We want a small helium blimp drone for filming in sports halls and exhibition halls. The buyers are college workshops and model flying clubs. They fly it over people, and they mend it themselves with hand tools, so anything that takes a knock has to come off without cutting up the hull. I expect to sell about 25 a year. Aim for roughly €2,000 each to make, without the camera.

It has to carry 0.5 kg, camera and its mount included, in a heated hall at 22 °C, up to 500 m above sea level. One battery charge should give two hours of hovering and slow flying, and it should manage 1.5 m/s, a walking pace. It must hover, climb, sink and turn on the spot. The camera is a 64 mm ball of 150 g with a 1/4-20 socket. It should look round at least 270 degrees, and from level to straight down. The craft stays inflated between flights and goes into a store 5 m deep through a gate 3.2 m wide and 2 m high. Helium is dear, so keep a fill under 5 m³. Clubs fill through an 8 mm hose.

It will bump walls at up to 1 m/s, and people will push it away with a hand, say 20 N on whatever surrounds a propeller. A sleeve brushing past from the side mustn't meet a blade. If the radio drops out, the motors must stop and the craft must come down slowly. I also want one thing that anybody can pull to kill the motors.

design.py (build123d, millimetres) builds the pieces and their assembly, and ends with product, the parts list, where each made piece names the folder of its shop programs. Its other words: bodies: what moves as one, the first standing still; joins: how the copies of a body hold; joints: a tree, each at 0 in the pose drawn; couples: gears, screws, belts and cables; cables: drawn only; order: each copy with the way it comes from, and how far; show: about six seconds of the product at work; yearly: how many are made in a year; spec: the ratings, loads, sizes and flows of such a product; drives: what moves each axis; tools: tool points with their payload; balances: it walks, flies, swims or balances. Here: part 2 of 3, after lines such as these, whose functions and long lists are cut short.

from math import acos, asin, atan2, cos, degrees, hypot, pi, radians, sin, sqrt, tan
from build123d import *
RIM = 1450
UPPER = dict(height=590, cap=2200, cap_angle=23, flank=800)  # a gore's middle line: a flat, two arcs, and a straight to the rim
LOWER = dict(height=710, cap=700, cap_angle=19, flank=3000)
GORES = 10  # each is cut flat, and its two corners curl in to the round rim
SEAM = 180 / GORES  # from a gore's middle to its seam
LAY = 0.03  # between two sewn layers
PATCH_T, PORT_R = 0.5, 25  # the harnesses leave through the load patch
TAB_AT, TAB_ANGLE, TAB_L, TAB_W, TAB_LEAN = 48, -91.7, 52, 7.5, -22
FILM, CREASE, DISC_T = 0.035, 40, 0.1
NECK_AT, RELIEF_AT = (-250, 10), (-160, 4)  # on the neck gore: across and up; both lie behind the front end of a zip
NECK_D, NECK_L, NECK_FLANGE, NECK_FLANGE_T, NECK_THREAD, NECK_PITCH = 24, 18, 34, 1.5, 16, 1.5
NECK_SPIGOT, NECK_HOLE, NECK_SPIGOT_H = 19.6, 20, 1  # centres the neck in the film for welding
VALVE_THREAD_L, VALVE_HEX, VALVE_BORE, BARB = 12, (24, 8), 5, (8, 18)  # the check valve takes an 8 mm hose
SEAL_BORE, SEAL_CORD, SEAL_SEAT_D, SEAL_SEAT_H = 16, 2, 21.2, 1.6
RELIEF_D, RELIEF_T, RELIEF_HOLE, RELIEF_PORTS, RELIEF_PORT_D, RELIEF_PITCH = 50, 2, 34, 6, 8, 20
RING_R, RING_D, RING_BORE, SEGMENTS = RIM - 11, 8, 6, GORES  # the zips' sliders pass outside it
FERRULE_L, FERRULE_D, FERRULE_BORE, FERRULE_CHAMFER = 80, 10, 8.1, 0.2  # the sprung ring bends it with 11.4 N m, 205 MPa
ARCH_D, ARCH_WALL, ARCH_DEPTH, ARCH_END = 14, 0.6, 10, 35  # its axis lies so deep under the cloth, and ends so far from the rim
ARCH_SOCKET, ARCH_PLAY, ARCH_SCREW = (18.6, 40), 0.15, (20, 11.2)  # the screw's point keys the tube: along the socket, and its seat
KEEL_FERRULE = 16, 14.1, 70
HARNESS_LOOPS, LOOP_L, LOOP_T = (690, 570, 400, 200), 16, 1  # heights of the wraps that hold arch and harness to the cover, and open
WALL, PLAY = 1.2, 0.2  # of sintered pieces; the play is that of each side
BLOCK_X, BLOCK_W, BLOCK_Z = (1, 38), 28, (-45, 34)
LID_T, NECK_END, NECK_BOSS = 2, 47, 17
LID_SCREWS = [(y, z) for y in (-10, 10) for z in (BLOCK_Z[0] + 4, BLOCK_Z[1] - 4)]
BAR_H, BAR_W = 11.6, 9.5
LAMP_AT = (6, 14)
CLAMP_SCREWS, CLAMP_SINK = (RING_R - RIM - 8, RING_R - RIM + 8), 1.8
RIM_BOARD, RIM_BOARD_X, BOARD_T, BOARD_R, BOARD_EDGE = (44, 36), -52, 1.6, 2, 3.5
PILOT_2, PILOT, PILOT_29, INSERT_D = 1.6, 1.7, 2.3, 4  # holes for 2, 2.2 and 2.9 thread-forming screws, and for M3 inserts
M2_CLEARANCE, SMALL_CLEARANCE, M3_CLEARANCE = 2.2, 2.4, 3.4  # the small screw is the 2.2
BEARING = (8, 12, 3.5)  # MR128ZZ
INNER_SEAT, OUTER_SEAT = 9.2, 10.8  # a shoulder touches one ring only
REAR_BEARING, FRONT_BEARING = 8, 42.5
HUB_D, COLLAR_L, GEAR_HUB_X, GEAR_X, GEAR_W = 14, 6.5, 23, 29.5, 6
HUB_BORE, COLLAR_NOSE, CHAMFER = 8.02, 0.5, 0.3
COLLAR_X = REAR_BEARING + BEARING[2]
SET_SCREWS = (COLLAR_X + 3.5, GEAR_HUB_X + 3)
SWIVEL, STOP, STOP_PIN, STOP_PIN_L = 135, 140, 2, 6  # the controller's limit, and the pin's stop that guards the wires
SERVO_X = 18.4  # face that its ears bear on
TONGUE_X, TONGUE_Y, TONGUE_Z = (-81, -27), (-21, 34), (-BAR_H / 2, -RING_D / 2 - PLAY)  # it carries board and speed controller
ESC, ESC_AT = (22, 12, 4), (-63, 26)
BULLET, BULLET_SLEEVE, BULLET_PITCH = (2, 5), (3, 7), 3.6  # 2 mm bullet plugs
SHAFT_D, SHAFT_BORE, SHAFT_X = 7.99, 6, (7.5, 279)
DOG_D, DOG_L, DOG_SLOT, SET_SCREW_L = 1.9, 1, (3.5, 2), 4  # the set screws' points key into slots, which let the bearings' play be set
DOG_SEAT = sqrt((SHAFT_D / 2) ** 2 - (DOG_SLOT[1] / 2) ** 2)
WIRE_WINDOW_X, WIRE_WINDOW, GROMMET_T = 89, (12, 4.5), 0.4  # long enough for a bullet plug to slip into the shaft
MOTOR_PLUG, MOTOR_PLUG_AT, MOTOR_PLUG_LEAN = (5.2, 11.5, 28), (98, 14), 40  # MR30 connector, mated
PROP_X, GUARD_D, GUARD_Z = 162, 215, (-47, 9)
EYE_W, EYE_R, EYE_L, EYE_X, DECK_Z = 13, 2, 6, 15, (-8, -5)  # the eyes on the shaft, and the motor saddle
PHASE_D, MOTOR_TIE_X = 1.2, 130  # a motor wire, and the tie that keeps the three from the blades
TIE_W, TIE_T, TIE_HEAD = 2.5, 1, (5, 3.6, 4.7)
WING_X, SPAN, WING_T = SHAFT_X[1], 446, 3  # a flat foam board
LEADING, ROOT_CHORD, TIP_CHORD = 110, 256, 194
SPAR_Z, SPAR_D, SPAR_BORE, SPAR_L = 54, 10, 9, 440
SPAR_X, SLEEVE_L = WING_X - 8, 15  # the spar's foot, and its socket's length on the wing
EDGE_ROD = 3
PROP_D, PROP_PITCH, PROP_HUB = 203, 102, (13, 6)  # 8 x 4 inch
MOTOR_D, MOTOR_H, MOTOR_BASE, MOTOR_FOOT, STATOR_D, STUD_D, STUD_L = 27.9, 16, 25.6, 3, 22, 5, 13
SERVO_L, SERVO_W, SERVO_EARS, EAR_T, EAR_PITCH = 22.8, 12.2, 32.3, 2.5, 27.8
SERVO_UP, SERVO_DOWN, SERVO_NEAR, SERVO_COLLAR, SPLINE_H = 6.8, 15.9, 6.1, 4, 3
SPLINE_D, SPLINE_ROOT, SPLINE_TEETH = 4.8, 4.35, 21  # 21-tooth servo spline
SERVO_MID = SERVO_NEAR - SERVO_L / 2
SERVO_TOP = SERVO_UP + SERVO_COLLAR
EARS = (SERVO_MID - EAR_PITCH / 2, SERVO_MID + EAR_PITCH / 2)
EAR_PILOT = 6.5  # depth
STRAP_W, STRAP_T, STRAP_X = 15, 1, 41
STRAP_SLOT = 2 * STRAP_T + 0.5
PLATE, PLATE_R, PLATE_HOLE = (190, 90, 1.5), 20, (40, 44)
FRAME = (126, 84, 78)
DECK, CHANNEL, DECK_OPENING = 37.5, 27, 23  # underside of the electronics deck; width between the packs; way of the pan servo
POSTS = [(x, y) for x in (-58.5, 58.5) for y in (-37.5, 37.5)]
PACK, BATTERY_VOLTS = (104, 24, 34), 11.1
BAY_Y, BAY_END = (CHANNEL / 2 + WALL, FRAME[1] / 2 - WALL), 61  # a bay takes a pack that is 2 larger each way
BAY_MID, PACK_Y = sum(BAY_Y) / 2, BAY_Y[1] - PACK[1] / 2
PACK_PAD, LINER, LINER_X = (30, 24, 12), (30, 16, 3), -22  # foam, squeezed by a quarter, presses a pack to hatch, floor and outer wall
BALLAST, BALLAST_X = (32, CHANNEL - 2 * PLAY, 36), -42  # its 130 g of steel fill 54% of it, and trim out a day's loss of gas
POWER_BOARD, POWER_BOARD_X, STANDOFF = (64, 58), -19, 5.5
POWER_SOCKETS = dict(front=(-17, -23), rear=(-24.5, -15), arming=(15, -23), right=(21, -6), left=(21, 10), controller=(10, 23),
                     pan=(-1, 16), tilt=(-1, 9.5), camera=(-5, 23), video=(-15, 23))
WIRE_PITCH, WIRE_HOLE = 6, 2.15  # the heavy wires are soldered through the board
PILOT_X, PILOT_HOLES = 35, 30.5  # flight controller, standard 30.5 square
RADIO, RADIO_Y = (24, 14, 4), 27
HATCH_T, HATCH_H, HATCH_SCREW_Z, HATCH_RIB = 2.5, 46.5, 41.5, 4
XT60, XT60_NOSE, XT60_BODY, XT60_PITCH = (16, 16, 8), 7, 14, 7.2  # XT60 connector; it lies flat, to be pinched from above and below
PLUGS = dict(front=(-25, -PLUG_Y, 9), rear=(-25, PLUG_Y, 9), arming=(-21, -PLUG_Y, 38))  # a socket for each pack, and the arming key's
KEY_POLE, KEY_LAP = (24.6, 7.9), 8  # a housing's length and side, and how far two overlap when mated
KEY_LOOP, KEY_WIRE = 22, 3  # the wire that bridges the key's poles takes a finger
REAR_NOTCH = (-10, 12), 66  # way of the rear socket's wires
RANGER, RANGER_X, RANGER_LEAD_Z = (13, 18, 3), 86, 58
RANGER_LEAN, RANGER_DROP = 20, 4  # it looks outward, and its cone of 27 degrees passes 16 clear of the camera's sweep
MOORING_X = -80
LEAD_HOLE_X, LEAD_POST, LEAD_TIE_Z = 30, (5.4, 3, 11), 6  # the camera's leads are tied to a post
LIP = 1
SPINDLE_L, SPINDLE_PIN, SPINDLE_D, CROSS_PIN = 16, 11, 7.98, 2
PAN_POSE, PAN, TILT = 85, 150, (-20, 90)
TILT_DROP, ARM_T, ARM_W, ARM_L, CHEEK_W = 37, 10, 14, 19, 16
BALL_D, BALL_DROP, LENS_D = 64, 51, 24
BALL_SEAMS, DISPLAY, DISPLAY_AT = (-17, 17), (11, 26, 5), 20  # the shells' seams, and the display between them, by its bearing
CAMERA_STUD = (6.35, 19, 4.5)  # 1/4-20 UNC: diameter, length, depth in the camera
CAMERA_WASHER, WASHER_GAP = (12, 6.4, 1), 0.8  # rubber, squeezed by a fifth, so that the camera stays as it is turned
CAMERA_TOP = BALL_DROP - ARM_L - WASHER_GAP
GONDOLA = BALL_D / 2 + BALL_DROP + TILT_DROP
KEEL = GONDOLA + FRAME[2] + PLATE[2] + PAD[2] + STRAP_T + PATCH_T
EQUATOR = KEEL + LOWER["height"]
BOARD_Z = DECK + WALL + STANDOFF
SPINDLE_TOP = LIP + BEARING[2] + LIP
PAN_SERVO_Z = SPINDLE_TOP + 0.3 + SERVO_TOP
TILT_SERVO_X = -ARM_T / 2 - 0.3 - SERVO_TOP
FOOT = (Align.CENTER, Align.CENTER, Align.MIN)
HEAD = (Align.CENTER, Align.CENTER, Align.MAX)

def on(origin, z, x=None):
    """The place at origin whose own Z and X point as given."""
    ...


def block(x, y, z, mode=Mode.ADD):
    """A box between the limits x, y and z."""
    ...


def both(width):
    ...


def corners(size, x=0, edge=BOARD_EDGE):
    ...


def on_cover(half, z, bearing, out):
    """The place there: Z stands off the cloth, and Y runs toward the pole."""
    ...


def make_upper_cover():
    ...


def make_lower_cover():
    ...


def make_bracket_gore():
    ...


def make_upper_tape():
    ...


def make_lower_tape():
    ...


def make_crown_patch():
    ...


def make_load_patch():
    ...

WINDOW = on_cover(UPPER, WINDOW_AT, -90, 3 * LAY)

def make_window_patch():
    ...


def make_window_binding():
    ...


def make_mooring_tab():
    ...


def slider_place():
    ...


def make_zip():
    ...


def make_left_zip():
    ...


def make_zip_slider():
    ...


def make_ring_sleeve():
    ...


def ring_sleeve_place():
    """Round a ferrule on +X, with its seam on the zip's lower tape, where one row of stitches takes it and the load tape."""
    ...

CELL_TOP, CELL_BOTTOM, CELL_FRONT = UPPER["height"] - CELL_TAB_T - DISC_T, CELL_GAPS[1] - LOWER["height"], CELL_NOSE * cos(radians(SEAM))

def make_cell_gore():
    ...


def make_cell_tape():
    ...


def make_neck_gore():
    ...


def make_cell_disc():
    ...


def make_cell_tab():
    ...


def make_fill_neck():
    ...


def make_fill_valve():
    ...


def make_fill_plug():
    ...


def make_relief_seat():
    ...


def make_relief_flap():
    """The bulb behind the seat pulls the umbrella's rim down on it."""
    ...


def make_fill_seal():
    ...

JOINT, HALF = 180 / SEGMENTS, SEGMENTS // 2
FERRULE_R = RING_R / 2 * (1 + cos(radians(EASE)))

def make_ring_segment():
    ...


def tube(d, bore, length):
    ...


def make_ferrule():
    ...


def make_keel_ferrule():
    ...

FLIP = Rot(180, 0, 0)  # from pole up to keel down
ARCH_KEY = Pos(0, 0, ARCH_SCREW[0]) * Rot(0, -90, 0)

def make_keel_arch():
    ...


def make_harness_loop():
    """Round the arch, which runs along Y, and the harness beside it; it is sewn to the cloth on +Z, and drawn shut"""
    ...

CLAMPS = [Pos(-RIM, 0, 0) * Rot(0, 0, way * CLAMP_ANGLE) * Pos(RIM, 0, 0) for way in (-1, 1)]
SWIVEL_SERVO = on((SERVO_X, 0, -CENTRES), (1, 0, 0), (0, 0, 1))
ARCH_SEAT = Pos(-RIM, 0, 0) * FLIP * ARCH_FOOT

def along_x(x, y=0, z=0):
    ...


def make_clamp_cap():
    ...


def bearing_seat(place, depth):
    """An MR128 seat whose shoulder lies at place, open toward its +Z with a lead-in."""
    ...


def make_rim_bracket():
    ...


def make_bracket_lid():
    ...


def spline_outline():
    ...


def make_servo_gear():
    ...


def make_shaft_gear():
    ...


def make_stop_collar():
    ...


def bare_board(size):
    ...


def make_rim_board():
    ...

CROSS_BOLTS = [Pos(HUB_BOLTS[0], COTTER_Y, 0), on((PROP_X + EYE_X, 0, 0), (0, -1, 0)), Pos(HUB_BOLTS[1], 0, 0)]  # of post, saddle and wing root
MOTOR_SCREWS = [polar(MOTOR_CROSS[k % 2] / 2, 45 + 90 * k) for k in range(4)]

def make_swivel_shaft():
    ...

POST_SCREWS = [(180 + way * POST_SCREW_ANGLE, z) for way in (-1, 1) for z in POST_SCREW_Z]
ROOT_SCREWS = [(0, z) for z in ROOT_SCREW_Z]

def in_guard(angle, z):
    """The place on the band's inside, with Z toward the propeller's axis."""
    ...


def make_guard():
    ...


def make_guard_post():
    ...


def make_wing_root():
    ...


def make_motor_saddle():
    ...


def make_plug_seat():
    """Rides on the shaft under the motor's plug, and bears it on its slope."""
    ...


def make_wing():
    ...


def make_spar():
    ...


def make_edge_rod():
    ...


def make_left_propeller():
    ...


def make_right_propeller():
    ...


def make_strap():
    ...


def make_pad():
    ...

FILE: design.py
def make_carrier_plate():
    with BuildPart() as plate:
        with BuildSketch():
            RectangleRounded(*PLATE[:2], PLATE_R)
            RectangleRounded(*PLATE_HOLE, 8, mode=Mode.SUBTRACT)
            with Locations(*POSTS):
                Circle(1.6, mode=Mode.SUBTRACT)
            with Locations((MOORING_X, 0)):  # slot for a mooring line or a further payload's strap
                SlotOverall(30, 6, rotation=90, mode=Mode.SUBTRACT)
        extrude(amount=PLATE[2])
    return plate.part


RANGER_PLACE = Pos(RANGER_X, 0, FRAME[2] - RANGER_DROP) * Rot(0, 180 - RANGER_LEAN, 0)


def make_sensor_seat():
    """A wedge under the plate, with a rim that holds the range sensor square."""
    with BuildPart() as seat:
        Box(RANGER[0] + 2 * WALL + PLAY, RANGER[1] + 2 * WALL + PLAY, 2 * RANGER_DROP, align=HEAD)
        Box(RANGER[0] + 2 * WALL + PLAY, RANGER[1] + 2 * WALL + PLAY, 1, align=FOOT)
        Box(RANGER[0] + PLAY, RANGER[1] + PLAY, 1, align=FOOT, mode=Mode.SUBTRACT)
        split(bisect_by=Plane(RANGER_PLACE.inverse() * Pos(0, 0, FRAME[2])), keep=Keep.BOTTOM)
    return seat.part


def make_pack_pad():
    return module(PACK_PAD, 2)


def make_pack_liner():
    return module(LINER, 2)


PAN_SERVO = on((0, 0, PAN_SERVO_Z), (0, 0, -1), (1, 0, 0))
PILOT_SCREWS = corners((PILOT_HOLES, PILOT_HOLES), PILOT_X, 0)


def make_gondola_frame():
    length, width, height = FRAME
    with BuildPart() as frame:
        # battery bays either side of a channel, open toward the hatch
        block(both(length), both(width), (0, DECK + WALL))
        fillet(frame.edges().filter_by(Axis.Z).group_by(Axis.X)[-1], 3)
        block((-length, length / 2 - WALL), both(CHANNEL), (WALL, DECK), Mode.SUBTRACT)
        for way in (-1, 1):
            block((-length, BAY_END), [way * y for y in BAY_Y], (WALL, DECK), Mode.SUBTRACT)
            block((-length, -PACK[0] / 2), (way * PACK_Y, way * width), (5, 13), Mode.SUBTRACT)  # way of the pack's lead
        pocket_end = BALLAST_X + BALLAST[0] / 2  # the ballast lies in the channel's mouth
        block((pocket_end, pocket_end + WALL), both(CHANNEL), (WALL, DECK))
        with BuildSketch(Plane.XZ):  # windows in the walls
            with Locations((8, DECK / 2), (36, DECK / 2)):
                RectangleRounded(23, 24, 4)
        extrude(amount=width, both=True, mode=Mode.SUBTRACT)
        with BuildSketch():  # windows in the floor
            with GridLocations(34, 2 * BAY_MID, 3, 2):
                RectangleRounded(27, 14, 4)
        extrude(amount=WALL, mode=Mode.SUBTRACT)
        block((EARS[0] - 3.5, PILOT_X - 17), both(DECK_OPENING), (DECK, DECK + WALL), Mode.SUBTRACT)
        # pan bearing and the seats of its servo
        Cylinder(BEARING[1] / 2 + 2.5, LIP + BEARING[2], align=FOOT)
        for x, end in zip(EARS, (SERVO_NEAR - SERVO_L - 0.4, SERVO_NEAR + 0.4)):
            block((end, 2 * x - end + (x > 0) - (x < 0)), both(7), (WALL, PAN_SERVO_Z - EAR_T))
            with Locations((x, 0, PAN_SERVO_Z - EAR_T)):
                Hole(PILOT_2 / 2, EAR_PILOT)
        bearing_seat(Pos(0, 0, LIP), BEARING[2])
        with Locations((LEAD_HOLE_X, 3, WALL)):
            Hole(5, WALL)
        with Locations((LEAD_HOLE_X, -1 - LEAD_POST[1] / 2, 0)):
            Box(*LEAD_POST, align=FOOT)
        # posts and walls under the carrier plate; the front is open under a rail
        with Locations(*[(x, y, DECK + WALL) for x, y in POSTS]):
            Cylinder(3.5, height - DECK - WALL, align=FOOT)
        with BuildSketch(Plane.XY.offset(height - STRAP_SLOT)):
            Rectangle(2 * POSTS[-1][0] + 2 * WALL, 2 * POSTS[-1][1] + 2 * WALL)
            Rectangle(2 * POSTS[-1][0], 2 * POSTS[-1][1], mode=Mode.SUBTRACT)
        extrude(amount=DECK + WALL - height + STRAP_SLOT)
        block(both(2 * POSTS[-1][0] - 7), (-width, 1 - POSTS[-1][1]), (DECK + WALL, height - 10.5), Mode.SUBTRACT)
        block(REAR_NOTCH[0], (POSTS[-1][1] - 1, width), (REAR_NOTCH[1], height), Mode.SUBTRACT)
        with Locations(along_x(POSTS[-1][0], 0, RANGER_LEAD_Z)):
            Cylinder(3, 4 * WALL, mode=Mode.SUBTRACT)
        with Locations(*[(x, y, height) for x, y in POSTS]):
            Hole(PILOT_29 / 2, 10)
        # bosses of the boards and of the hatch screw
        for places, d, hole in ((corners(POWER_BOARD, POWER_BOARD_X), 5.4, PILOT), (PILOT_SCREWS, 7.6, INSERT_D)):
            with Locations(*[(x, y, BOARD_Z) for x, y in places]):
                Cylinder(d / 2, STANDOFF, align=HEAD)
                Hole(hole / 2, STANDOFF)
        with Locations(along_x(-length / 2, 0, HATCH_SCREW_Z)):
            Cylinder(3.8, 7, align=FOOT)
            Cylinder(INSERT_D / 2, 7, align=FOOT, mode=Mode.SUBTRACT)
        # cradles of the three sockets
        for x, y, z in PLUGS.values():
            way = 1 if y > 0 else -1
            block((x, x + XT60[0]), (way * (width / 2 - WALL), y + way * XT60[1] / 4), [z + v for v in both(XT60[2] + 2 * WALL)])
            block((x, x + XT60[0]), [y + v for v in both(XT60[1])], [z + v for v in both(XT60[2])], Mode.SUBTRACT)
    return frame.part


def make_hatch():
    with BuildPart() as hatch:
        with BuildSketch(Plane.YZ):
            with Locations((0, HATCH_H / 2)):
                RectangleRounded(FRAME[1], HATCH_H, 3)
            with Locations((0, HATCH_SCREW_Z)):
                Circle(M3_CLEARANCE / 2, mode=Mode.SUBTRACT)
        extrude(amount=-HATCH_T)
        # ribs that fit the three bays, and hold packs and ballast
        bays = [((FRAME[0] - PACK[0]) / 2, way * BAY_MID, BAY_Y[1] - BAY_Y[0]) for way in (-1, 1)]
        for reach, y, width in (*bays, (BALLAST_X + (FRAME[0] - BALLAST[0]) / 2, 0, CHANNEL)):
            for z in (WALL + PLAY, DECK - PLAY - HATCH_RIB):
                block((0, reach), [y + v for v in both(width - 2 * PLAY)], (z, z + HATCH_RIB))
    return hatch.part


def make_power_board():
    with BuildPart() as board:
        add(bare_board(POWER_BOARD))
        with Locations(*[POWER_SOCKETS[name] for name in PLUGS]), GridLocations(WIRE_PITCH, 0, 2, 1):
            Hole(WIRE_HOLE / 2)
    return board.part


# ======== Camera mount

TILT_SERVO = on((TILT_SERVO_X, 0, -TILT_DROP), (1, 0, 0), (0, 0, -1))
TILT_BEARING_X = ARM_T / 2 + 0.5 + LIP


def make_spindle():
    """Hangs in its bearing by the flange at z = 0; the servo's spline fits either end."""
    with BuildPart() as spindle:
        Cylinder(INNER_SEAT / 2, LIP, align=HEAD)
        Cylinder(SPINDLE_D / 2, SPINDLE_L, align=HEAD)
        chamfer(spindle.edges().group_by(Axis.Z)[0], CHAMFER)
        extrude(spline_outline(), amount=SPINDLE_L, dir=(0, 0, -1), mode=Mode.SUBTRACT)
        with Locations(on((0, 0, -SPINDLE_PIN), (0, 1, 0))):
            Cylinder(CROSS_PIN / 2, SPINDLE_D + 1, mode=Mode.SUBTRACT)
    return spindle.part


def make_pan_yoke():
    ears, far = TILT_SERVO_X + EAR_T, TILT_BEARING_X + BEARING[2]
    with BuildPart() as yoke:
        block((ears, far), both(CHEEK_W), (-4.5, -0.5))
        with Locations((0, 0, -0.5)):
            Cylinder(ARM_W / 2, SPINDLE_L - SPINDLE_TOP - 0.5, align=HEAD)
        for x, drop, corner in (((ears, ears + EAR_PILOT), 12.5, 3), ((far - BEARING[2] - LIP, far), CHEEK_W / 2, CHEEK_W / 2 - 0.1)):
            with BuildSketch(Plane.YZ.offset(x[0])):
                with Locations((0, -0.5)):
                    Rectangle(CHEEK_W, TILT_DROP + drop - 0.5, align=(Align.CENTER, Align.MAX))
                fillet(vertices().group_by(Axis.Y)[0], corner)
            extrude(amount=x[1] - x[0])
        with Locations(TILT_SERVO * Pos(SERVO_MID, 0, EAR_T)):
            Box(SERVO_L + 0.5, SERVO_W + 0.5, EAR_PILOT, align=FOOT, mode=Mode.SUBTRACT)
        with Locations(*[TILT_SERVO * Pos(x, 0, EAR_T) for x in EARS]):
            Cylinder(PILOT_2 / 2, EAR_PILOT, align=FOOT, mode=Mode.SUBTRACT)
        bearing_seat(along_x(TILT_BEARING_X, 0, -TILT_DROP), BEARING[2])
        Hole(BEARING[0] / 2, SPINDLE_L)
        with Locations(on((0, 0, SPINDLE_TOP - SPINDLE_PIN), (0, 1, 0))):
            Cylinder(CROSS_PIN / 2, CHEEK_W, mode=Mode.SUBTRACT)
    return yoke.part


def make_tilt_arm():
    with BuildPart() as arm:
        block(both(ARM_T), both(ARM_W), (-ARM_L, ARM_W / 2))
        with Locations(along_x(0)):
            Cylinder(BEARING[0] / 2, ARM_T, mode=Mode.SUBTRACT)
        with Locations((0, 0, -ARM_L)):
            Cylinder(CAMERA_STUD[0] / 2, ARM_L, align=FOOT, mode=Mode.SUBTRACT)  # 1/4-20
        with Locations(Rot(90, 0, 0)):
            Cylinder(CROSS_PIN / 2, ARM_W, mode=Mode.SUBTRACT)
    return arm.part


# ======== Bought units

def make_servo_case():
    with BuildPart() as case:
        with Locations((SERVO_MID, 0, -SERVO_DOWN)):
            Box(SERVO_L, SERVO_W, SERVO_UP + SERVO_DOWN, align=FOOT)
        fillet(case.edges().filter_by(Axis.Z), 0.6)
        with BuildSketch():
            with Locations((SERVO_MID, 0)):
                RectangleRounded(SERVO_EARS, SERVO_W, 1)
            with Locations(*[(x, 0) for x in EARS]):
                Circle(1, mode=Mode.SUBTRACT)
        extrude(amount=EAR_T)
        with Locations((0, 0, SERVO_UP)):
            Cylinder(5.8, SERVO_COLLAR, align=FOOT)
        with Locations((-6.6, 0, SERVO_UP)):
            Cylinder(2.8, SERVO_COLLAR, align=FOOT)
        with Locations((0, 0, SERVO_TOP)):
            Hole(SPLINE_D / 2 + 0.05, 2)
    return case.part


def make_servo_output():
    with BuildPart() as output:
        with Locations((0, 0, SERVO_TOP)):
            Cylinder(SPLINE_D / 2, 2, align=HEAD)
        extrude(Pos(0, 0, SERVO_TOP) * spline_outline(), amount=SPLINE_H, dir=(0, 0, 1))
        with Locations((0, 0, SERVO_TOP + SPLINE_H)):
            Hole(1, 4.6)
    return output.part


def make_motor_stator():
    with BuildPart() as stator:
        Cylinder(MOTOR_BASE / 2, MOTOR_FOOT, align=FOOT)
        with Locations(*[(x, -y) for x, y in MOTOR_SCREWS]):
            Hole(1.5)
        Cylinder(4.4, MOTOR_H - 3, align=FOOT)
        with BuildSketch(Plane.XY.offset(MOTOR_FOOT + 1)):  # twelve wound teeth
            Circle(STATOR_D / 2)
            with PolarLocations(9, 12):
                Rectangle(6, 0.9, mode=Mode.SUBTRACT)
        extrude(amount=MOTOR_H - MOTOR_FOOT - 4)
        Hole(2.25)
    return stator.part


def make_motor_bell():
    with BuildPart() as bell:
        with Locations((0, 0, MOTOR_FOOT + 0.5)):
            Cylinder(MOTOR_D / 2, MOTOR_H - MOTOR_FOOT - 1.5, align=FOOT)
            Cylinder(STATOR_D / 2 + 0.25, MOTOR_H - MOTOR_FOOT - 3, align=FOOT, mode=Mode.SUBTRACT)
        chamfer(bell.edges().group_by(Axis.Z)[-1], 0.6)
        with PolarLocations(8.5, 6):
            Hole(2.2)
        with Locations((0, 0, MOTOR_H)):
            Cylinder(5.5, 2.5, align=HEAD)
            Cylinder(2.2, MOTOR_H - 0.5, align=HEAD)
            Cylinder(STUD_D / 2, STUD_L, align=FOOT)
    return bell.part


def make_bearing_inner():
    return tube(INNER_SEAT, BEARING[0], BEARING[2])


def make_bearing_outer():
    with BuildPart() as ring:  # with its balls and shields
        add(tube(BEARING[1], OUTER_SEAT, BEARING[2]))
        with Locations((0, 0, 0.2)):
            add(tube(OUTER_SEAT, INNER_SEAT + 0.1, BEARING[2] - 0.4))
    return ring.part


def module(size, corner=1):
    with BuildPart() as unit:
        Box(*size, align=FOOT)
        fillet(unit.edges().filter_by(Axis.Z), corner)
    return unit.part


def make_flight_controller():
    with BuildPart() as unit:
        add(module((36, 36, BOARD_T), 3))
        with GridLocations(PILOT_HOLES, PILOT_HOLES, 2, 2):
            Hole(1.6)
        with Locations((0, 0, BOARD_T)):
            Box(10, 10, 1.5, align=FOOT)  # processor
            with PolarLocations(15, 4):
                Box(4.5, 14, 3, align=FOOT)  # sockets
    return unit.part


def make_range_sensor():
    with BuildPart() as unit:
        add(module((*RANGER[:2], BOARD_T)))
        Box(3, 5, RANGER[2], align=FOOT)
    return unit.part


def make_speed_controller():
    with BuildPart() as unit:
        add(module(ESC))
        with Locations(*BULLETS):
            Hole(BULLET[0] / 2, BULLET[1] + 0.5)
    return unit.part


BULLETS = [along_x(ESC[0] / 2, k * BULLET_PITCH, ESC[2] / 2) for k in (-1, 0, 1)]


def make_phase_plug():
    with BuildPart() as plug:
        Cylinder(BULLET[0] / 2 + 0.02, BULLET[1], align=HEAD)
        Cylinder(BULLET_SLEEVE[0] / 2, BULLET_SLEEVE[1], align=FOOT)
    return plug.part


def make_motor_plug():
    with BuildPart() as plug:
        add(module(MOTOR_PLUG, 2))
        with Locations((0, 0, MOTOR_PLUG[2] / 2)):  # the line where its halves part
            Box(*MOTOR_PLUG[:2], 0.4, mode=Mode.SUBTRACT)
            Box(MOTOR_PLUG[0] - 1.5, MOTOR_PLUG[1] - 2.5, 0.4)
    return plug.part


def make_battery():
    with BuildPart() as pack:
        add(module(PACK, 2))
        block((-PACK[0] / 2, 6 - PACK[0] / 2), both(12.4), (20, 26), Mode.SUBTRACT)  # JST XH balance socket
    return pack.part


def make_socket():
    with BuildPart() as socket:
        block((0, XT60[0]), both(XT60[1]), both(XT60[2]))
        block((0, XT60_NOSE), both(XT60[1] - 2), both(XT60[2] - 2), Mode.SUBTRACT)
    return socket.part


def make_plug():
    with BuildPart() as plug:
        block((-XT60_BODY, 0), both(XT60[1]), both(XT60[2]))
        block((0, XT60_NOSE), both(XT60[1] - 1.96), both(XT60[2] - 2))  # a tight push fit
    return plug.part


def make_arming_socket():
    """Two Powerpole housings side by side."""
    length, side = KEY_POLE
    with BuildPart() as socket:
        block((0, length), both(2 * side), both(side))
        with GridLocations(0, side, 1, 2):
            block((0, KEY_LAP), both(side - 2), both(side - 2), Mode.SUBTRACT)
    return socket.part


def make_arming_key():
    length, side = KEY_POLE
    with BuildPart() as key:
        block((KEY_LAP - length, 0), both(2 * side), both(side))
        with GridLocations(0, side, 1, 2):
            block((0, KEY_LAP), both(side - 1.96), both(side - 2))  # a tight push fit
        with Locations((2 + KEY_LAP - length - KEY_LOOP / 2, -4, 0)):
            Torus(KEY_LOOP / 2, KEY_WIRE / 2)
    return key.part


def make_camera():
    with BuildPart() as camera:
        Sphere(BALL_D / 2)
        split(bisect_by=Plane.XY.offset(CAMERA_TOP), keep=Keep.BOTTOM)
        with Locations((0, 0, CAMERA_TOP)):
            Hole(CAMERA_STUD[0] / 2, CAMERA_STUD[2] + 1)
        with Locations(*LENSES):
            Cylinder(LENS_D / 2, 10, align=FOOT, mode=Mode.SUBTRACT)
        for y in BALL_SEAMS:
            with BuildSketch(Plane.XZ.offset(y)):
                Circle(BALL_D)
                Circle(sqrt((BALL_D / 2) ** 2 - y ** 2) - 0.8, mode=Mode.SUBTRACT)
            extrude(amount=0.3, both=True, mode=Mode.SUBTRACT)
        add(display_room(), mode=Mode.SUBTRACT)
    return camera.part


def display_room():
    with BuildPart() as room:
        with BuildSketch(Plane.YZ.rotated((0, 0, 180 + DISPLAY_AT)).offset(BALL_D / 2 - DISPLAY[2])):
            RectangleRounded(*DISPLAY[:2], 4)
        extrude(amount=2 * DISPLAY[2])
    return room.part


def make_camera_display():
    with BuildPart() as display:
        Sphere(BALL_D / 2)
        add(display_room(), mode=Mode.INTERSECT)
    return display.part


LENSES = [on((0, way * (BALL_D / 2 - 5), 0), (0, way, 0)) for way in (-1, 1)]


def make_camera_lens():
    with BuildPart() as lens:
        with Locations((0, 0, 7 - LENS_D * 0.8)):
            Sphere(LENS_D * 0.8)
        Cylinder(LENS_D / 2, 8, align=FOOT, mode=Mode.INTERSECT)
    return lens.part


def make_lamp():
    with BuildPart() as lamp:
        Cylinder(1.5, 5.2, align=FOOT)
        fillet(lamp.edges().group_by(Axis.Z)[-1], 1.4)
        Cylinder(1.9, 1, align=FOOT)
        Box(3, 0.5, 4, align=HEAD)
    return lamp.part


def screw(d, length, head_d, head_h, socket=0, dome=0, point=0):
    """Bears on z = 0 with its shank down; a hexagon socket, or else a cross recess."""
    with BuildPart() as part:
        Cylinder(head_d / 2, head_h, align=FOOT)
        fillet(part.edges().group_by(Axis.Z)[-1], dome or 0.2)
        Cylinder(d / 2, length - point, align=HEAD)
        if point:
            with Locations((0, 0, -length)):
                Cone(d / 10, d / 2, point, align=FOOT)
        with BuildSketch(Plane.XY.offset(head_h)):
            if socket:
                RegularPolygon(socket / 2, 6, major_radius=False)
            else:
                Rectangle(head_d / 2, 0.5)
                Rectangle(0.5, head_d / 2)
        extrude(amount=-head_h / 2, mode=Mode.SUBTRACT)
    return part.part


def tapping_screw(d, length):
    return screw(d, length, 1.9 * d, 0.83 * d, dome=d / 3, point=0.8 * d)


def button_screw(length):
    """ISO 7380 M3."""
    return screw(3, length, 5.7, 1.65, socket=2, dome=1.3)


def lock_nut(d, flats, height, collar):
    with BuildPart() as nut:
        with BuildSketch():
            RegularPolygon(flats / 2, 6, major_radius=False)
        extrude(amount=height)
        Cylinder(flats / 2 - 0.2, height + collar, align=FOOT)
        Hole(d / 2)
    return nut.part


def pin(d, length):
    with BuildPart() as part:
        Cylinder(d / 2, length, align=FOOT)
        chamfer(part.edges().filter_by(GeomType.CIRCLE), 0.2)
    return part.part


def make_set_screw():
    with BuildPart() as part:
        Cylinder(1.5, SET_SCREW_L - DOG_L, align=HEAD)
        Cylinder(DOG_D / 2, SET_SCREW_L, align=HEAD)
        with BuildSketch():
            RegularPolygon(0.75, 6, major_radius=False)
        extrude(amount=-1.2, mode=Mode.SUBTRACT)
    return part.part


def make_grommet():
    with BuildPart() as grommet:
        for out, height in ((-0.02, -1.5), (0.75, 0.8)):
            with BuildSketch():
                SlotOverall(*[size + 2 * out for size in WIRE_WINDOW])
                SlotOverall(*[size - 2 * GROMMET_T for size in WIRE_WINDOW], mode=Mode.SUBTRACT)
            extrude(amount=height)
    return grommet.part


def spring_pin(d, length):
    with BuildPart() as part:
        add(pin(d, length))
        Hole(d / 2 - 0.4)
        block(both(0.24), (-d, 0), (0, length), Mode.SUBTRACT)
    return part.part


def cable_tie(bundle):
    """Drawn shut round a sketch, with its head on +Y and its tail cut off."""
    with BuildPart() as tie:
        extrude(offset(bundle, TIE_T, mode=Mode.PRIVATE) - bundle, amount=TIE_W / 2, both=True)
        with Locations((0, bundle.bounding_box().max.Y, 0)):
            Box(*TIE_HEAD, align=(Align.CENTER, Align.MIN, Align.CENTER))
    return tie.part


def make_motor_tie():
    with BuildSketch() as bundle:
        Circle(SHAFT_D / 2)
        Rectangle(4.5 * PHASE_D, SHAFT_D / 2 + PHASE_D, align=(Align.CENTER, Align.MIN))
    return cable_tie(bundle.sketch)


def make_lead_tie():
    with BuildSketch() as bundle:
        with Locations((0, -LEAD_POST[1] / 2)):
            Rectangle(LEAD_POST[0], LEAD_POST[1] + 2)
    return cable_tie(bundle.sketch)


def make_insert():
    with BuildPart() as insert:
        Cylinder(INSERT_D / 2, 4, align=HEAD)
        Hole(1.5)
    return insert.part


def make_thumb_screw():
    with BuildPart() as part:
        Cylinder(1.5, 6, align=HEAD)
        Cylinder(3, 5, align=FOOT)
        with Locations((0, 0, 5)):
            Cylinder(6, 2.5, align=FOOT)
    return part.part


# ======== Places

HULL = Pos(0, 0, EQUATOR)
HALVES = [HULL * Rot(0, 0, a) for a in (0, 180)]
SIDES = [half * Pos(RIM, 0, 0) for half in HALVES]  # right, left
PANELS = [HULL * Rot(0, 0, 2 * SEAM * k) for k in range(GORES)]  # the first and the sixth are at the brackets
SEAMS = [panel * Rot(0, 0, SEAM) for panel in PANELS]  # each follows its panel
JOINTS = [JOINT * (2 * k + 1) for k in range(SEGMENTS)]
ZIPS = [*HALVES, *(half * FLIP for half in HALVES)]  # of the sliders; the last two are on the left-handed zips
NECK_PANEL = 8
CELL_PANELS = PANELS[NECK_PANEL:] + PANELS[:NECK_PANEL]
NECK, RELIEF = (CELL_PANELS[0] * along_x(CELL_FRONT, *at) for at in (NECK_AT, RELIEF_AT))
KEELS = [half * FLIP for half in HALVES]
CONTROLLER = Pos(*ESC_AT, TONGUE_Z[1])
PLUG_FOOT = Pos(MOTOR_PLUG_AT[0], 0, MOTOR_PLUG_AT[1]) * Rot(0, MOTOR_PLUG_LEAN, 0)
POD = Pos(0, 0, GONDOLA)
PLATE_TOP = FRAME[2] + PLATE[2]
YOKE = POD * Rot(0, 0, PAN_POSE)
ARM = YOKE * Pos(0, 0, -TILT_DROP)
MOTOR = Pos(PROP_X, 0, DECK_Z[0]) * Rot(180, 0, 0)
SERVO_GEAR_Z = GEAR_X - SERVO_X
BEARINGS = [*(side * along_x(x) for side in SIDES for x in (REAR_BEARING, FRONT_BEARING)), POD * Pos(0, 0, LIP), ARM * along_x(TILT_BEARING_X)]
SPINDLES = [YOKE * Pos(0, 0, SPINDLE_TOP), ARM * on((TILT_BEARING_X + BEARING[2] + LIP, 0, 0), (1, 0, 0), (0, 0, -1))]


def each(*places):
    """The same places on the right unit, then on the left."""
    return [side * place for side in SIDES for place in places]


def copies(shape, places):
    return [place * shape for place in places]


if __name__ == "__main__":
    small_screw, ear_screw, short_button = tapping_screw(2.2, 6.5), tapping_screw(2, 8), button_screw(6)
    case, output, socket, plug, lamp = make_servo_case(), make_servo_output(), make_socket(), make_plug(), make_lamp()
    insert, radio = make_insert(), module(RADIO)
    battery_plugs = [POD * Pos(PLUGS[name]) for name in ("front", "rear")]
    arming_key = POD * Pos(PLUGS["arming"]) * Pos(XT60[0] - KEY_POLE[0], 0, 0)  # its socket ends with the cradle
    assembly = Compound(children=[
        *copies(make_ring_segment(), [HULL * Rot(0, 0, a - JOINT) for a in JOINTS]),  # Ring segment
        *copies(make_ferrule(), [HULL * Rot(0, 0, a) * on((FERRULE_R, -FERRULE_L / 2, 0), (0, 1, 0)) for a in JOINTS]),  # Ferrule
        *copies(make_ring_sleeve(), [seam * ring_sleeve_place() for seam in SEAMS]),  # Ring sleeve
        *copies(make_upper_cover(), PANELS),  # Upper cover
        *copies(make_bracket_gore(), KEELS),  # Bracket gore
        *copies(make_lower_cover(), [panel * FLIP for k, panel in enumerate(PANELS) if k % (GORES // 2)]),  # Lower cover
        *copies(make_upper_tape(), SEAMS),  # Upper tape
        *copies(make_lower_tape(), [seam * FLIP for seam in SEAMS]),  # Lower tape
        HULL * Pos(0, 0, UPPER["height"]) * make_crown_patch(),  # Crown patch-1
        Pos(0, 0, KEEL - PATCH_T) * make_load_patch(),  # Load patch-1
        HULL * WINDOW * make_window_patch(),  # Window patch-1
        HULL * WINDOW * make_window_binding(),  # Window binding-1
        HULL * on_cover(UPPER, TAB_AT, TAB_ANGLE, LAY) * Rot(0, 0, TAB_LEAN) * make_mooring_tab(),  # Mooring tab-1
        *copies(make_zip(), HALVES),  # Zip
        *copies(make_left_zip(), HALVES),  # Left zip
        *copies(make_zip_slider(), [place * slider_place() for place in ZIPS]),  # Zip slider
        *copies(make_keel_arch(), KEELS),  # Keel arch
        on((-KEEL_FERRULE[2] / 2, 0, KEEL + ARCH_DEPTH), (1, 0, 0)) * make_keel_ferrule(),  # Keel ferrule-1
        *copies(small_screw, each(ARCH_SEAT * ARCH_KEY * Pos(0, 0, ARCH_SCREW[1]))),  # Arch screw
        *copies(make_harness_loop(), [keel * on_cover(LOWER, z, 0, -ARCH_DEPTH) for keel in KEELS for z in HARNESS_LOOPS]),  # Harness loop
        CELL_PANELS[0] * make_neck_gore(),  # Neck gore-1
        *copies(make_cell_gore(), CELL_PANELS[1:]),  # Cell gore
        *copies(make_cell_tape(), [panel * Rot(0, 0, SEAM) for panel in CELL_PANELS]),  # Cell tape
        *copies(make_cell_disc(), [HULL * Pos(0, 0, z) for z in (CELL_TOP, CELL_BOTTOM - DISC_T)]),  # Cell disc
        HULL * Pos(0, 0, CELL_TOP + DISC_T) * make_cell_tab(),  # Cell tab-1
        NECK * make_fill_neck(),  # Fill neck-1

        NECK * Pos(0, 0, NECK_L - SEAL_SEAT_H / 2) * make_fill_seal(),  # Fill seal-1
        NECK * Pos(0, 0, NECK_L) * make_fill_valve(),  # Fill valve-1
        NECK * Pos(0, 0, NECK_L + VALVE_HEX[1] + BARB[1]) * make_fill_plug(),  # Fill plug-1
        RELIEF * make_relief_seat(),  # Relief seat-1
        RELIEF * Pos(0, 0, RELIEF_T) * make_relief_flap(),  # Relief flap-1
        *copies(make_rim_bracket(), SIDES),  # Rim bracket
        *copies(make_clamp_cap(), each(*CLAMPS)),  # Clamp cap
        *copies(insert, each(*[clamp * Pos(x, 0, -PLAY) for clamp in CLAMPS for x in CLAMP_SCREWS])),  # Clamp insert
        *copies(button_screw(8), each(*[clamp * Pos(x, 0, BAR_H / 2 - CLAMP_SINK) for clamp in CLAMPS for x in CLAMP_SCREWS])),  # Clamp screw
        *copies(make_bracket_lid(), each(Pos(BLOCK_X[1], 0, 0))),  # Bracket lid
        *copies(tapping_screw(2.2, 9.5), each(*[along_x(BLOCK_X[1] + LID_T, y, z) for y, z in LID_SCREWS])),  # Lid screw
        *copies(make_bearing_outer(), BEARINGS),  # Bearing outer ring
        *copies(make_bearing_inner(), BEARINGS),  # Bearing inner ring
        *copies(case, each(SWIVEL_SERVO)),  # Swivel servo
        *copies(output, each(SWIVEL_SERVO)),  # Swivel servo output
        *copies(ear_screw, each(*[SWIVEL_SERVO * Pos(x, 0, EAR_T) for x in EARS])),  # Swivel servo screw
        *copies(make_servo_gear(), each(SWIVEL_SERVO * Pos(0, 0, SERVO_GEAR_Z))),  # Servo gear
        *copies(screw(2, 6, 6, 1.5, dome=1), each(SWIVEL_SERVO * Pos(0, 0, SERVO_GEAR_Z + GEAR_W))),  # Horn screw
        *copies(make_rim_board(), each(Pos(RIM_BOARD_X, 0, 0))),  # Rim board
        *copies(small_screw, each(*[Pos(x, y, BOARD_T) for x, y in corners(RIM_BOARD, RIM_BOARD_X)])),  # Rim board screw
        *copies(make_speed_controller(), each(CONTROLLER)),  # Speed controller
        *copies(make_phase_plug(), each(*[CONTROLLER * bullet for bullet in BULLETS])),  # Phase plug
        SIDES[0] * on((LAMP_AT[0], -BLOCK_W / 2, LAMP_AT[1]), (0, -1, 0)) * lamp,  # Green lamp-1
        SIDES[1] * on((LAMP_AT[0], -BLOCK_W / 2, LAMP_AT[1]), (0, -1, 0)) * lamp,  # Red lamp-1
        *copies(make_swivel_shaft(), each(Pos(SHAFT_X[0], 0, 0))),  # Swivel shaft
        *copies(make_grommet(), each(Pos(WIRE_WINDOW_X, 0, SHAFT_D / 2))),  # Grommet
        *copies(make_plug_seat(), each(Pos(MOTOR_PLUG_AT[0], 0, 0))),  # Plug seat
        *copies(make_motor_plug(), each(PLUG_FOOT)),  # Motor plug
        *copies(make_motor_tie(), each(along_x(MOTOR_TIE_X))),  # Motor tie
        *copies(make_stop_collar(), each(along_x(COLLAR_X))),  # Stop collar
        *copies(spring_pin(STOP_PIN, STOP_PIN_L), each(Pos(SET_SCREWS[0], 0, HUB_BORE / 2))),  # Stop pin
        *copies(make_shaft_gear(), each(along_x(GEAR_HUB_X))),  # Shaft gear
        *copies(make_set_screw(), each(*[on((x, DOG_SEAT + SET_SCREW_L - DOG_L, 0), (0, 1, 0)) for x in SET_SCREWS])),  # Set screw
        *copies(make_guard(), each(Pos(PROP_X, 0, 0))),  # Guard
        *copies(make_guard_post(), each(Pos(PROP_X, 0, 0))),  # Guard post
        *copies(make_wing_root(), each(Pos(PROP_X, 0, 0))),  # Wing root
        *copies(small_screw, each(*[Pos(PROP_X, 0, 0) * in_guard(*s) for s in POST_SCREWS + ROOT_SCREWS])),  # Guard screw
        *copies(make_motor_saddle(), each(Pos(PROP_X, 0, 0))),  # Motor saddle
        *copies(screw(2, 16, 3.8, 2, 1.5), each(*[bolt * Pos(0, 0, EYE_W / 2) for bolt in CROSS_BOLTS])),  # Cross bolt
        *copies(lock_nut(2, 4, 1.6, 0.6), each(*[bolt * Rot(180, 0, 0) * Pos(0, 0, EYE_W / 2) for bolt in CROSS_BOLTS])),  # Cross nut
        *copies(make_motor_stator(), each(MOTOR)),  # Motor stator
        *copies(make_motor_bell(), each(MOTOR)),  # Motor bell
        *copies(short_button, each(*[Pos(PROP_X + x, y, DECK_Z[1]) for x, y in MOTOR_SCREWS])),  # Motor screw
        SIDES[0] * MOTOR * Pos(0, 0, MOTOR_H) * make_right_propeller(),  # Right propeller-1
        SIDES[1] * MOTOR * Pos(0, 0, MOTOR_H) * make_left_propeller(),  # Left propeller-1
        *copies(lock_nut(STUD_D, 8, 4.7, 1.5), each(MOTOR * Pos(0, 0, MOTOR_H + PROP_HUB[1]))),  # Propeller nut
        *copies(make_spar(), each(along_x(SPAR_X, 0, SPAR_Z))),  # Spar
        *copies(make_wing(), each(on((WING_X, WING_T / 2, 0), (0, -1, 0), (1, 0, 0)))),  # Wing
        *copies(make_edge_rod(), each(along_x(WING_X, 0, LEADING - EDGE_ROD / 2))),  # Edge rod
        *copies(make_strap(), [POD * Pos(x, 0, FRAME[2]) for x in (-STRAP_X, STRAP_X)]),  # Strap
        POD * Pos(0, 0, PLATE_TOP) * make_pad(),  # Pad-1
        POD * Pos(0, 0, FRAME[2]) * make_carrier_plate(),  # Carrier plate-1
        *copies(tapping_screw(2.9, 9.5), [POD * Pos(x, y, PLATE_TOP) for x, y in POSTS]),  # Plate screw
        POD * make_gondola_frame(),  # Gondola frame-1
        POD * Pos(LEAD_HOLE_X, 0, LEAD_TIE_Z) * make_lead_tie(),  # Lead tie-1
        POD * Pos(-FRAME[0] / 2, 0, 0) * make_hatch(),  # Hatch-1
        *copies(insert, [*(POD * Pos(x, y, BOARD_Z) for x, y in PILOT_SCREWS), POD * on((-FRAME[0] / 2, 0, HATCH_SCREW_Z), (-1, 0, 0))]),  # Frame insert
        POD * on((-FRAME[0] / 2 - HATCH_T, 0, HATCH_SCREW_Z), (-1, 0, 0)) * make_thumb_screw(),  # Hatch screw-1
        *copies(make_pack_pad(), [POD * on((BAY_END, y, WALL + PACK[2] / 2), (-1, 0, 0), (0, 0, 1)) for y in (-BAY_MID, BAY_MID)]),  # Pack pad
        *copies(make_pack_liner(), [POD * place for way in (-1, 1) for place in (
            Pos(LINER_X, way * PACK_Y, DECK) * FLIP, on((LINER_X, way * BAY_Y[0], DECK / 2), (0, way, 0), (1, 0, 0)))]),  # Pack liner
        *copies(make_battery(), [POD * Pos(0, y, WALL) for y in (-PACK_Y, PACK_Y)]),  # Battery
        POD * Pos(BALLAST_X, 0, WALL) * module(BALLAST, 2),  # Ballast pouch-1
        POD * Pos(POWER_BOARD_X, 0, BOARD_Z) * make_power_board(),  # Power board-1
        *copies(small_screw, [POD * Pos(x, y, BOARD_Z + BOARD_T) for x, y in corners(POWER_BOARD, POWER_BOARD_X)]),  # Power board screw
        POD * Pos(PILOT_X, 0, BOARD_Z) * make_flight_controller(),  # Flight controller-1
        *copies(short_button, [POD * Pos(x, y, BOARD_Z + BOARD_T) for x, y in PILOT_SCREWS]),  # Controller screw
        POD * Pos(PILOT_X, -RADIO_Y, DECK + WALL) * radio,  # Receiver-1
        POD * Pos(PILOT_X, RADIO_Y, DECK + WALL) * radio,  # Video link-1
        POD * RANGER_PLACE * make_sensor_seat(),  # Sensor seat-1
        POD * RANGER_PLACE * make_range_sensor(),  # Range sensor-1
        *copies(socket, battery_plugs),  # Battery socket
        *copies(plug, battery_plugs),  # Battery plug
        arming_key * make_arming_socket(),  # Arming socket-1
        arming_key * make_arming_key(),  # Arming key-1
        POD * PAN_SERVO * case,  # Pan servo-1
        YOKE * PAN_SERVO * output,  # Pan servo output-1
        YOKE * TILT_SERVO * case,  # Tilt servo-1
        YOKE * TILT_SERVO * output,  # Tilt servo output-1
        *copies(ear_screw, [servo * Pos(x, 0, 0) * Rot(180, 0, 0) for servo in (POD * PAN_SERVO, YOKE * TILT_SERVO) for x in EARS]),  # Mount screw
        *copies(make_spindle(), SPINDLES),  # Spindle
        *copies(spring_pin(CROSS_PIN, ARM_W), [spindle * on((0, -ARM_W / 2, -SPINDLE_PIN), (0, 1, 0)) for spindle in SPINDLES]),  # Spindle pin
        YOKE * make_pan_yoke(),  # Pan yoke-1
        ARM * make_tilt_arm(),  # Tilt arm-1
        ARM * Pos(0, 0, -ARM_L - WASHER_GAP - CAMERA_STUD[2]) * pin(*CAMERA_STUD[:2]),  # Camera stud-1
        ARM * Pos(0, 0, -ARM_L - CAMERA_WASHER[2]) * tube(*CAMERA_WASHER),  # Camera washer-1
        ARM * Pos(0, 0, -BALL_DROP) * make_camera(),  # Camera-1
        *copies(make_camera_lens(), [ARM * Pos(0, 0, -BALL_DROP) * lens for lens in LENSES]),  # Camera lens
        ARM * Pos(0, 0, -BALL_DROP) * make_camera_display(),  # Camera display-1
    ])


# ======== Product

def names(piece, *numbers):
    return [f"{piece}-{n}" for n in numbers]


def of_side(piece, side, count=1):
    """The copies of a piece on the right unit (side 0) or the left (1), which has count of them."""
    return names(piece, *range(side * count + 1, (side + 1) * count + 1))


def point(place, at=(0, 0, 0)):
    return [round(v, 3) for v in (place * Pos(*at)).position]


def way(place, direction=(0, 0, 1)):
    return [round(v, 6) for v in (place * Pos(*direction)).position - place.position]


def put(what, source=None, travel=40):
    step = {"put": [what] if isinstance(what, str) else what}
    return {**step, "from": source, "travel": travel} if source else step


def made(folder, material, finish, **more):
    return {"folder": folder, "material": material, "finish": finish, **more}


def bought(name, material, finish, grams, **more):
    return {"bought": name, "material": material, "finish": finish, "grams": grams, **more}


def thread(male, d, pitch, start, end):
    return {"male": male, "d": d, "pitch": pitch, "from": list(start), "to": list(end)}


UP, DOWN = [0, 0, 1], [0, 0, -1]
CLEAR = LOWER["height"] + 40  # a move that clears half the hull
NAMES = "right", "left"
ORANGE, BLACK_CLOTH, BLACK, CARBON = "#ff8a0c fabric", "#17171c fabric", "black plastic", "#1c1c1e plastic"
SWIVEL_SERVO_NAME = "digital servo 20 g, metal gears, 270 deg, 0.55 N m at 6 V, with potentiometer"
PAN_SERVO_NAME = "hobby servo micro 13 g, metal gears, 300 deg, 0.18 N m"
TILT_SERVO_NAME = "digital micro servo 14 g, metal gears, 0.3 N m at 5 V"
MOTOR_NAME = "brushless outrunner motor 2204, 1000 KV, 11.1 V 7 A, shaft 5"
BEARING_NAME = "ball bearing MR128ZZ, 8 x 12 x 3.5"
CAMERA_NAME = "ball camera 64 mm with two lenses, 5 V 0.9 A, 1/4-20 socket"
TIE_NAME = "cable tie 2.5 x 100, nylon, 80 N"
ZIP_NAME = "coil zip size 5, 32 wide, open-ended, with slider, 2.2 m"
TAPE_NAME = "nylon seam tape 24 x 0.1, off the roll"
FILM_FINISH = "#d9dbde plastic"
HORN_THREAD = [thread(False, 2, 0.4, (0, 0, SERVO_TOP + SPLINE_H - 4.6), (0, 0, SERVO_TOP + SPLINE_H))]

PIECES = {
    "Ring segment": bought("wrapped carbon fibre tube 8 x 6 x 904", "carbon fibre", CARBON, 30.7),
    "Ferrule": made("ferrule", "aluminium 7075-T6", "black anodised"),
    "Ring sleeve": made("ring_sleeve", "fabric", BLACK_CLOTH),
    "Upper cover": made("upper_cover", "fabric", ORANGE),
    "Lower cover": made("lower_cover", "fabric", ORANGE),
    "Bracket gore": made("bracket_gore", "fabric", ORANGE),
    "Upper tape": bought(TAPE_NAME, "fabric", ORANGE, 2),
    "Lower tape": bought(TAPE_NAME, "fabric", ORANGE, 2),
    "Crown patch": made("crown_patch", "fabric", ORANGE),
    "Load patch": made("load_patch", "fabric", ORANGE),
    "Window patch": made("window_patch", "fabric", "#ffa070 fabric"),
    "Window binding": made("window_binding", "fabric", BLACK_CLOTH),
    "Mooring tab": made("mooring_tab", "fabric", BLACK_CLOTH),
    "Zip": bought(ZIP_NAME, "fabric", BLACK_CLOTH, 28),
    "Left zip": bought(ZIP_NAME, "fabric", BLACK_CLOTH, 28),
    "Zip slider": bought(ZIP_NAME, "zinc", "black paint", 2.5),
    "Keel arch": made("keel_arch", "aluminium 6061-T6", "aluminium"),
    "Keel ferrule": made("keel_ferrule", "aluminium 6061-T6", "black anodised"),
    "Arch screw": {"bought": "TAPPING 2.2x6.5"},
    "Harness loop": bought("hook-and-loop cable wrap 16 x 100", "fabric", BLACK_CLOTH, 0.8),
    "Neck gore": made("neck_gore", "PP", FILM_FINISH),
    "Cell gore": made("cell_gore", "PP", FILM_FINISH),
    "Cell tape": bought("heat-seal tape of barrier film PP/EVOH/PP, 24 x 0.035, off the roll", "PP", FILM_FINISH, 2.4),
    "Cell disc": made("cell_disc", "PP", FILM_FINISH),
    "Cell tab": bought("hook-and-loop coin 50 mm, polypropylene, heat-sealable", "PP", "white plastic", 1.2),
    "Fill neck": made("fill_neck", "PP", "white plastic", threads=[thread(False, NECK_THREAD, NECK_PITCH, (0, 0, -NECK_SPIGOT_H), (0, 0, NECK_L - SEAL_SEAT_H))]),
    "Fill seal": {"bought": f"ORING {SEAL_BORE}x{SEAL_CORD}", "material": "rubber NBR"},
    "Fill valve": bought("check valve M16 x 1.5 with spigot for 8 mm hose, nylon, opens inward at 2 kPa", "PA6", "white plastic", 7,
        threads=[thread(True, NECK_THREAD, NECK_PITCH, (0, 0, 0), (0, 0, -VALVE_THREAD_L))]),
    "Fill plug": bought("push-on cap for an 8 mm spigot", "rubber EPDM", "red rubber", 0.9),
    "Relief seat": made("relief_seat", "PP", "white plastic"),
    "Relief flap": bought("silicone umbrella valve 34 mm for a 3 mm seat, opens at 20 Pa", "silicone", "red rubber", 0.6),
    "Rim bracket": made("rim_bracket", "PA12", BLACK),
    "Clamp cap": made("clamp_cap", "PA12", BLACK),
    "Clamp insert": {"bought": "INSERT M3x4"},
    "Clamp screw": {"bought": "ISO7380 M3x8"},
    "Bracket lid": made("bracket_lid", "PA12", BLACK),
    "Lid screw": {"bought": "TAPPING 2.2x9.5"},
    "Bearing outer ring": bought(BEARING_NAME, "bearing steel 100Cr6", "steel", 0.7),
    "Bearing inner ring": bought(BEARING_NAME, "bearing steel 100Cr6", "steel", 0.4),
    "Swivel servo": bought(SWIVEL_SERVO_NAME, "aluminium", "black anodised", 19.4),
    "Swivel servo output": bought(SWIVEL_SERVO_NAME, "steel", "steel", 0.6, threads=HORN_THREAD),
    "Swivel servo screw": {"bought": "TAPPING 2x8"},
    "Servo gear": made("servo_gear", "acetal (POM)", "white plastic"),
    "Horn screw": bought("servo horn screw M2 x 6, flanged head, with locking patch", "steel", "zinc steel", 0.4,
        threads=[thread(True, 2, 0.4, (0, 0, 0), (0, 0, -6))]),
    "Rim board": made("rim_board", "FR4", "green"),
    "Rim board screw": {"bought": "TAPPING 2.2x6.5"},
    "Speed controller": bought("reversing brushless speed controller 12 A, 2 to 4 cells, with XT30 lead and 2 mm bullet sockets", "FR4", BLACK, 7),
    "Phase plug": bought("bullet plug 2 mm with sleeve, 20 A", "brass", "black rubber", 0.3),
    "Motor plug": bought("MR30 connector, three poles, 15 A, plug and socket", "PA6", BLACK, 2.5),
    "Green lamp": {"bought": "LED 3", "finish": "#30d040 plastic"},
    "Red lamp": {"bought": "LED 3", "finish": "red plastic"},
    "Swivel shaft": made("swivel_shaft", "aluminium 7075-T6", "black anodised"),
    "Grommet": bought("oval nylon grommet for a 12 x 4.5 slot", "PA6", BLACK, 0.06),
    "Plug seat": made("plug_seat", "PA12", BLACK),
    "Motor tie": bought(TIE_NAME, "PA6", BLACK, 0.2, flexible=True),
    "Stop collar": made("stop_collar", "aluminium 6061-T6", "aluminium",
        threads=[thread(False, 3, 0.5, (BEARING[0] / 2, 0, SET_SCREWS[0] - COLLAR_X), (HUB_D / 2, 0, SET_SCREWS[0] - COLLAR_X))]),
    "Stop pin": bought("slotted spring pin ISO 8752 2 x 6, heavy duty, 2.82 kN", "spring steel", "oiled spring steel", 0.09, flexible=True),
    "Shaft gear": made("shaft_gear", "aluminium 7075-T6", "aluminium", threads=[thread(False, 3, 0.5, (BEARING[0] / 2, 0, SET_SCREWS[1] - GEAR_HUB_X),
        (HUB_D / 2, 0, SET_SCREWS[1] - GEAR_HUB_X))]),
    "Set screw": bought("set screw with dog point ISO 4028 M3 x 4, with locking patch", "steel", "blackened steel", 0.15,
        threads=[thread(True, 3, 0.5, (0, 0, 0), (0, 0, DOG_L - SET_SCREW_L))]),
    "Guard": made("guard", "aluminium 5052-H32", "black anodised"),
    "Guard post": made("guard_post", "PA12", BLACK),
    "Wing root": made("wing_root", "PA12", BLACK),
    "Guard screw": {"bought": "TAPPING 2.2x6.5"},
    "Motor saddle": made("motor_saddle", "PA12", BLACK),
    "Cross bolt": {"bought": "ISO4762 M2x16"},
    "Cross nut": {"bought": "ISO10511 M2"},
    "Motor stator": bought(MOTOR_NAME, "copper on silicon steel", "copper", 13,
        threads=[thread(False, 3, 0.5, (x, -y, 0), (x, -y, MOTOR_FOOT)) for x, y in MOTOR_SCREWS]),
    "Motor bell": bought(MOTOR_NAME, "aluminium and steel", "grey anodised", 11, threads=[thread(True, STUD_D, 0.8, (0, 0, MOTOR_H), (0, 0, MOTOR_H + STUD_L))]),
    "Motor screw": {"bought": "ISO7380 M3x6"},  # set with threadlocker
    "Right propeller": bought("propeller 8 x 4 inch, two blades, bore 5, right hand", "PA6-GF30", BLACK, 6),
    "Left propeller": bought("propeller 8 x 4 inch, two blades, bore 5, left hand", "PA6-GF30", BLACK, 6),
    "Propeller nut": {"bought": "ISO7040 M5"},
    "Spar": bought("carbon fibre tube 10 x 9 x 440", "carbon fibre", CARBON, 10.2),
    "Wing": made("wing", "foam", "#f4f5fa foam"),
    "Edge rod": bought("carbon fibre square tube 3 x 3 x 446", "carbon fibre", CARBON, 4.1),
    "Strap": bought("hook-and-loop strap 15 x 300", "fabric", BLACK_CLOTH, 2),
    "Pad": made("pad", "foam", "#222226 foam"),
    "Carrier plate": made("carrier_plate", "phenolic laminate", CARBON),
    "Plate screw": {"bought": "TAPPING 2.9x9.5"},
    "Gondola frame": made("gondola_frame", "PA12", BLACK),
    "Lead tie": bought(TIE_NAME, "PA6", BLACK, 0.2, flexible=True),
    "Hatch": made("hatch", "PA12", BLACK),
    "Frame insert": {"bought": "INSERT M3x4"},
    "Hatch screw": bought("knurled thumb screw M3 x 6, with collar, head 12 x 7.5", "brass", "brass", 3.5, threads=[thread(True, 3, 0.5, (0, 0, 0), (0, 0, -6))]),
    "Pack pad": made("pack_pad", "foam", "grey foam"),
    "Pack liner": made("pack_liner", "foam", "grey foam"),
    "Battery": bought("lithium polymer pack 3S, 11.1 V, 2250 mAh, with protection board, thermistor, XT60 lead and balance socket", "lithium polymer",
        "#3c4252 plastic", 175),
    "Ballast pouch": bought("pouch with 13 steel trim weights of 10 g", "steel", BLACK_CLOTH, 130),
    "Power board": made("power_board", "FR4", "green"),
    "Power board screw": {"bought": "TAPPING 2.2x6.5"},
    "Flight controller": bought("flight controller module 36 x 36 with gyroscope, accelerometer, compass and barometer, 5 V 0.2 A", "FR4", BLACK, 8),
    "Controller screw": {"bought": "ISO7380 M3x6"},
    "Receiver": bought("2.4 GHz receiver module, 5 V 0.05 A", "FR4", BLACK, 3),
    "Video link": bought("5.8 GHz video transmitter module, 5 V 0.3 A", "FR4", BLACK, 4),
    "Sensor seat": made("sensor_seat", "PA12", BLACK),
    "Range sensor": bought("time-of-flight range sensor module, 4 m, 5 V 0.02 A", "FR4", BLACK, 1),
    "Battery socket": bought("XT60 connector, male", "PA6", "yellow plastic", 3.5),
    "Battery plug": bought("XT60 connector, female", "PA6", "yellow plastic", 3.5),
    "Arming socket": bought("Powerpole connector, two poles, 30 A, as arming socket", "PC", "red plastic", 5.5),
    "Arming key": bought("Powerpole arming key, poles bridged by a pull loop, 30 A", "PC", "red plastic", 8.5),
    "Pan servo": bought(PAN_SERVO_NAME, "PA6-GF30", "#1f78c8 plastic", 12.7),
    "Pan servo output": bought(PAN_SERVO_NAME, "brass", "brass", 0.7),
    "Tilt servo": bought(TILT_SERVO_NAME, "PA6-GF30", "#1f78c8 plastic", 13.3),
    "Tilt servo output": bought(TILT_SERVO_NAME, "brass", "brass", 0.7),
    "Mount screw": {"bought": "TAPPING 2x8"},
    "Spindle": made("spindle", "aluminium 6061-T6", "aluminium"),
    "Spindle pin": bought("slotted spring pin ISO 8752 2 x 14, heavy duty, 2.82 kN", "spring steel", "oiled spring steel", 0.2, flexible=True),
    "Pan yoke": made("pan_yoke", "PA12", "#3a3c42 plastic"),
    "Tilt arm": made("tilt_arm", "aluminium 6061-T6", "grey anodised",
        threads=[thread(False, CAMERA_STUD[0], 1.27, (0, 0, -ARM_L), (0, 0, -BEARING[0] / 2))]),
    "Camera stud": bought("threaded stud 1/4-20 UNC x 3/4, with locking patch", "stainless steel 304", "steel", 3.7,
        threads=[thread(True, CAMERA_STUD[0], 1.27, (0, 0, 0), (0, 0, CAMERA_STUD[1]))]),
    "Camera washer": bought("rubber washer 6.4 x 12 x 1", "rubber EPDM", "black rubber", 0.1),
    "Camera": bought(CAMERA_NAME, "PC", "white plastic", 139,
        threads=[thread(False, CAMERA_STUD[0], 1.27, (0, 0, CAMERA_TOP), (0, 0, CAMERA_TOP - CAMERA_STUD[2] - 1))]),
    "Camera lens": bought(CAMERA_NAME, "glass", BLACK, 5),
    "Camera display": bought(CAMERA_NAME, "PC", BLACK, 1),
}

BODIES = {"hull": ["Ring segment-1"]}
CAMERA_GLASS = [*names("Camera lens", 1, 2), "Camera display-1"]
PACK_FOAM = [*names("Pack pad", 1, 2), *names("Pack liner", 1, 2, 3, 4)]
GORE_COPIES = dict(Upper=names("Upper cover", *range(1, GORES + 1)),
    Lower=["Bracket gore-1", *names("Lower cover", 1, 2, 3, 4), "Bracket gore-2", *names("Lower cover", 5, 6, 7, 8)],
    Cell=["Neck gore-1", *names("Cell gore", *range(1, GORES))])
TAPE_COPIES = {level: names(f"{level} tape", *range(1, GORES + 1)) for level in GORE_COPIES}
ZIP_COPIES = ["Zip-1", "Zip-2", "Left zip-1", "Left zip-2"]
ZIP_PANELS = (0, 1, 2), (5, 6, 7), (0, 9, 8), (5, 4, 3)
ZIP_SEAMS = (0, 1, 2), (5, 6, 7), (9, 8, 7), (4, 3, 2)
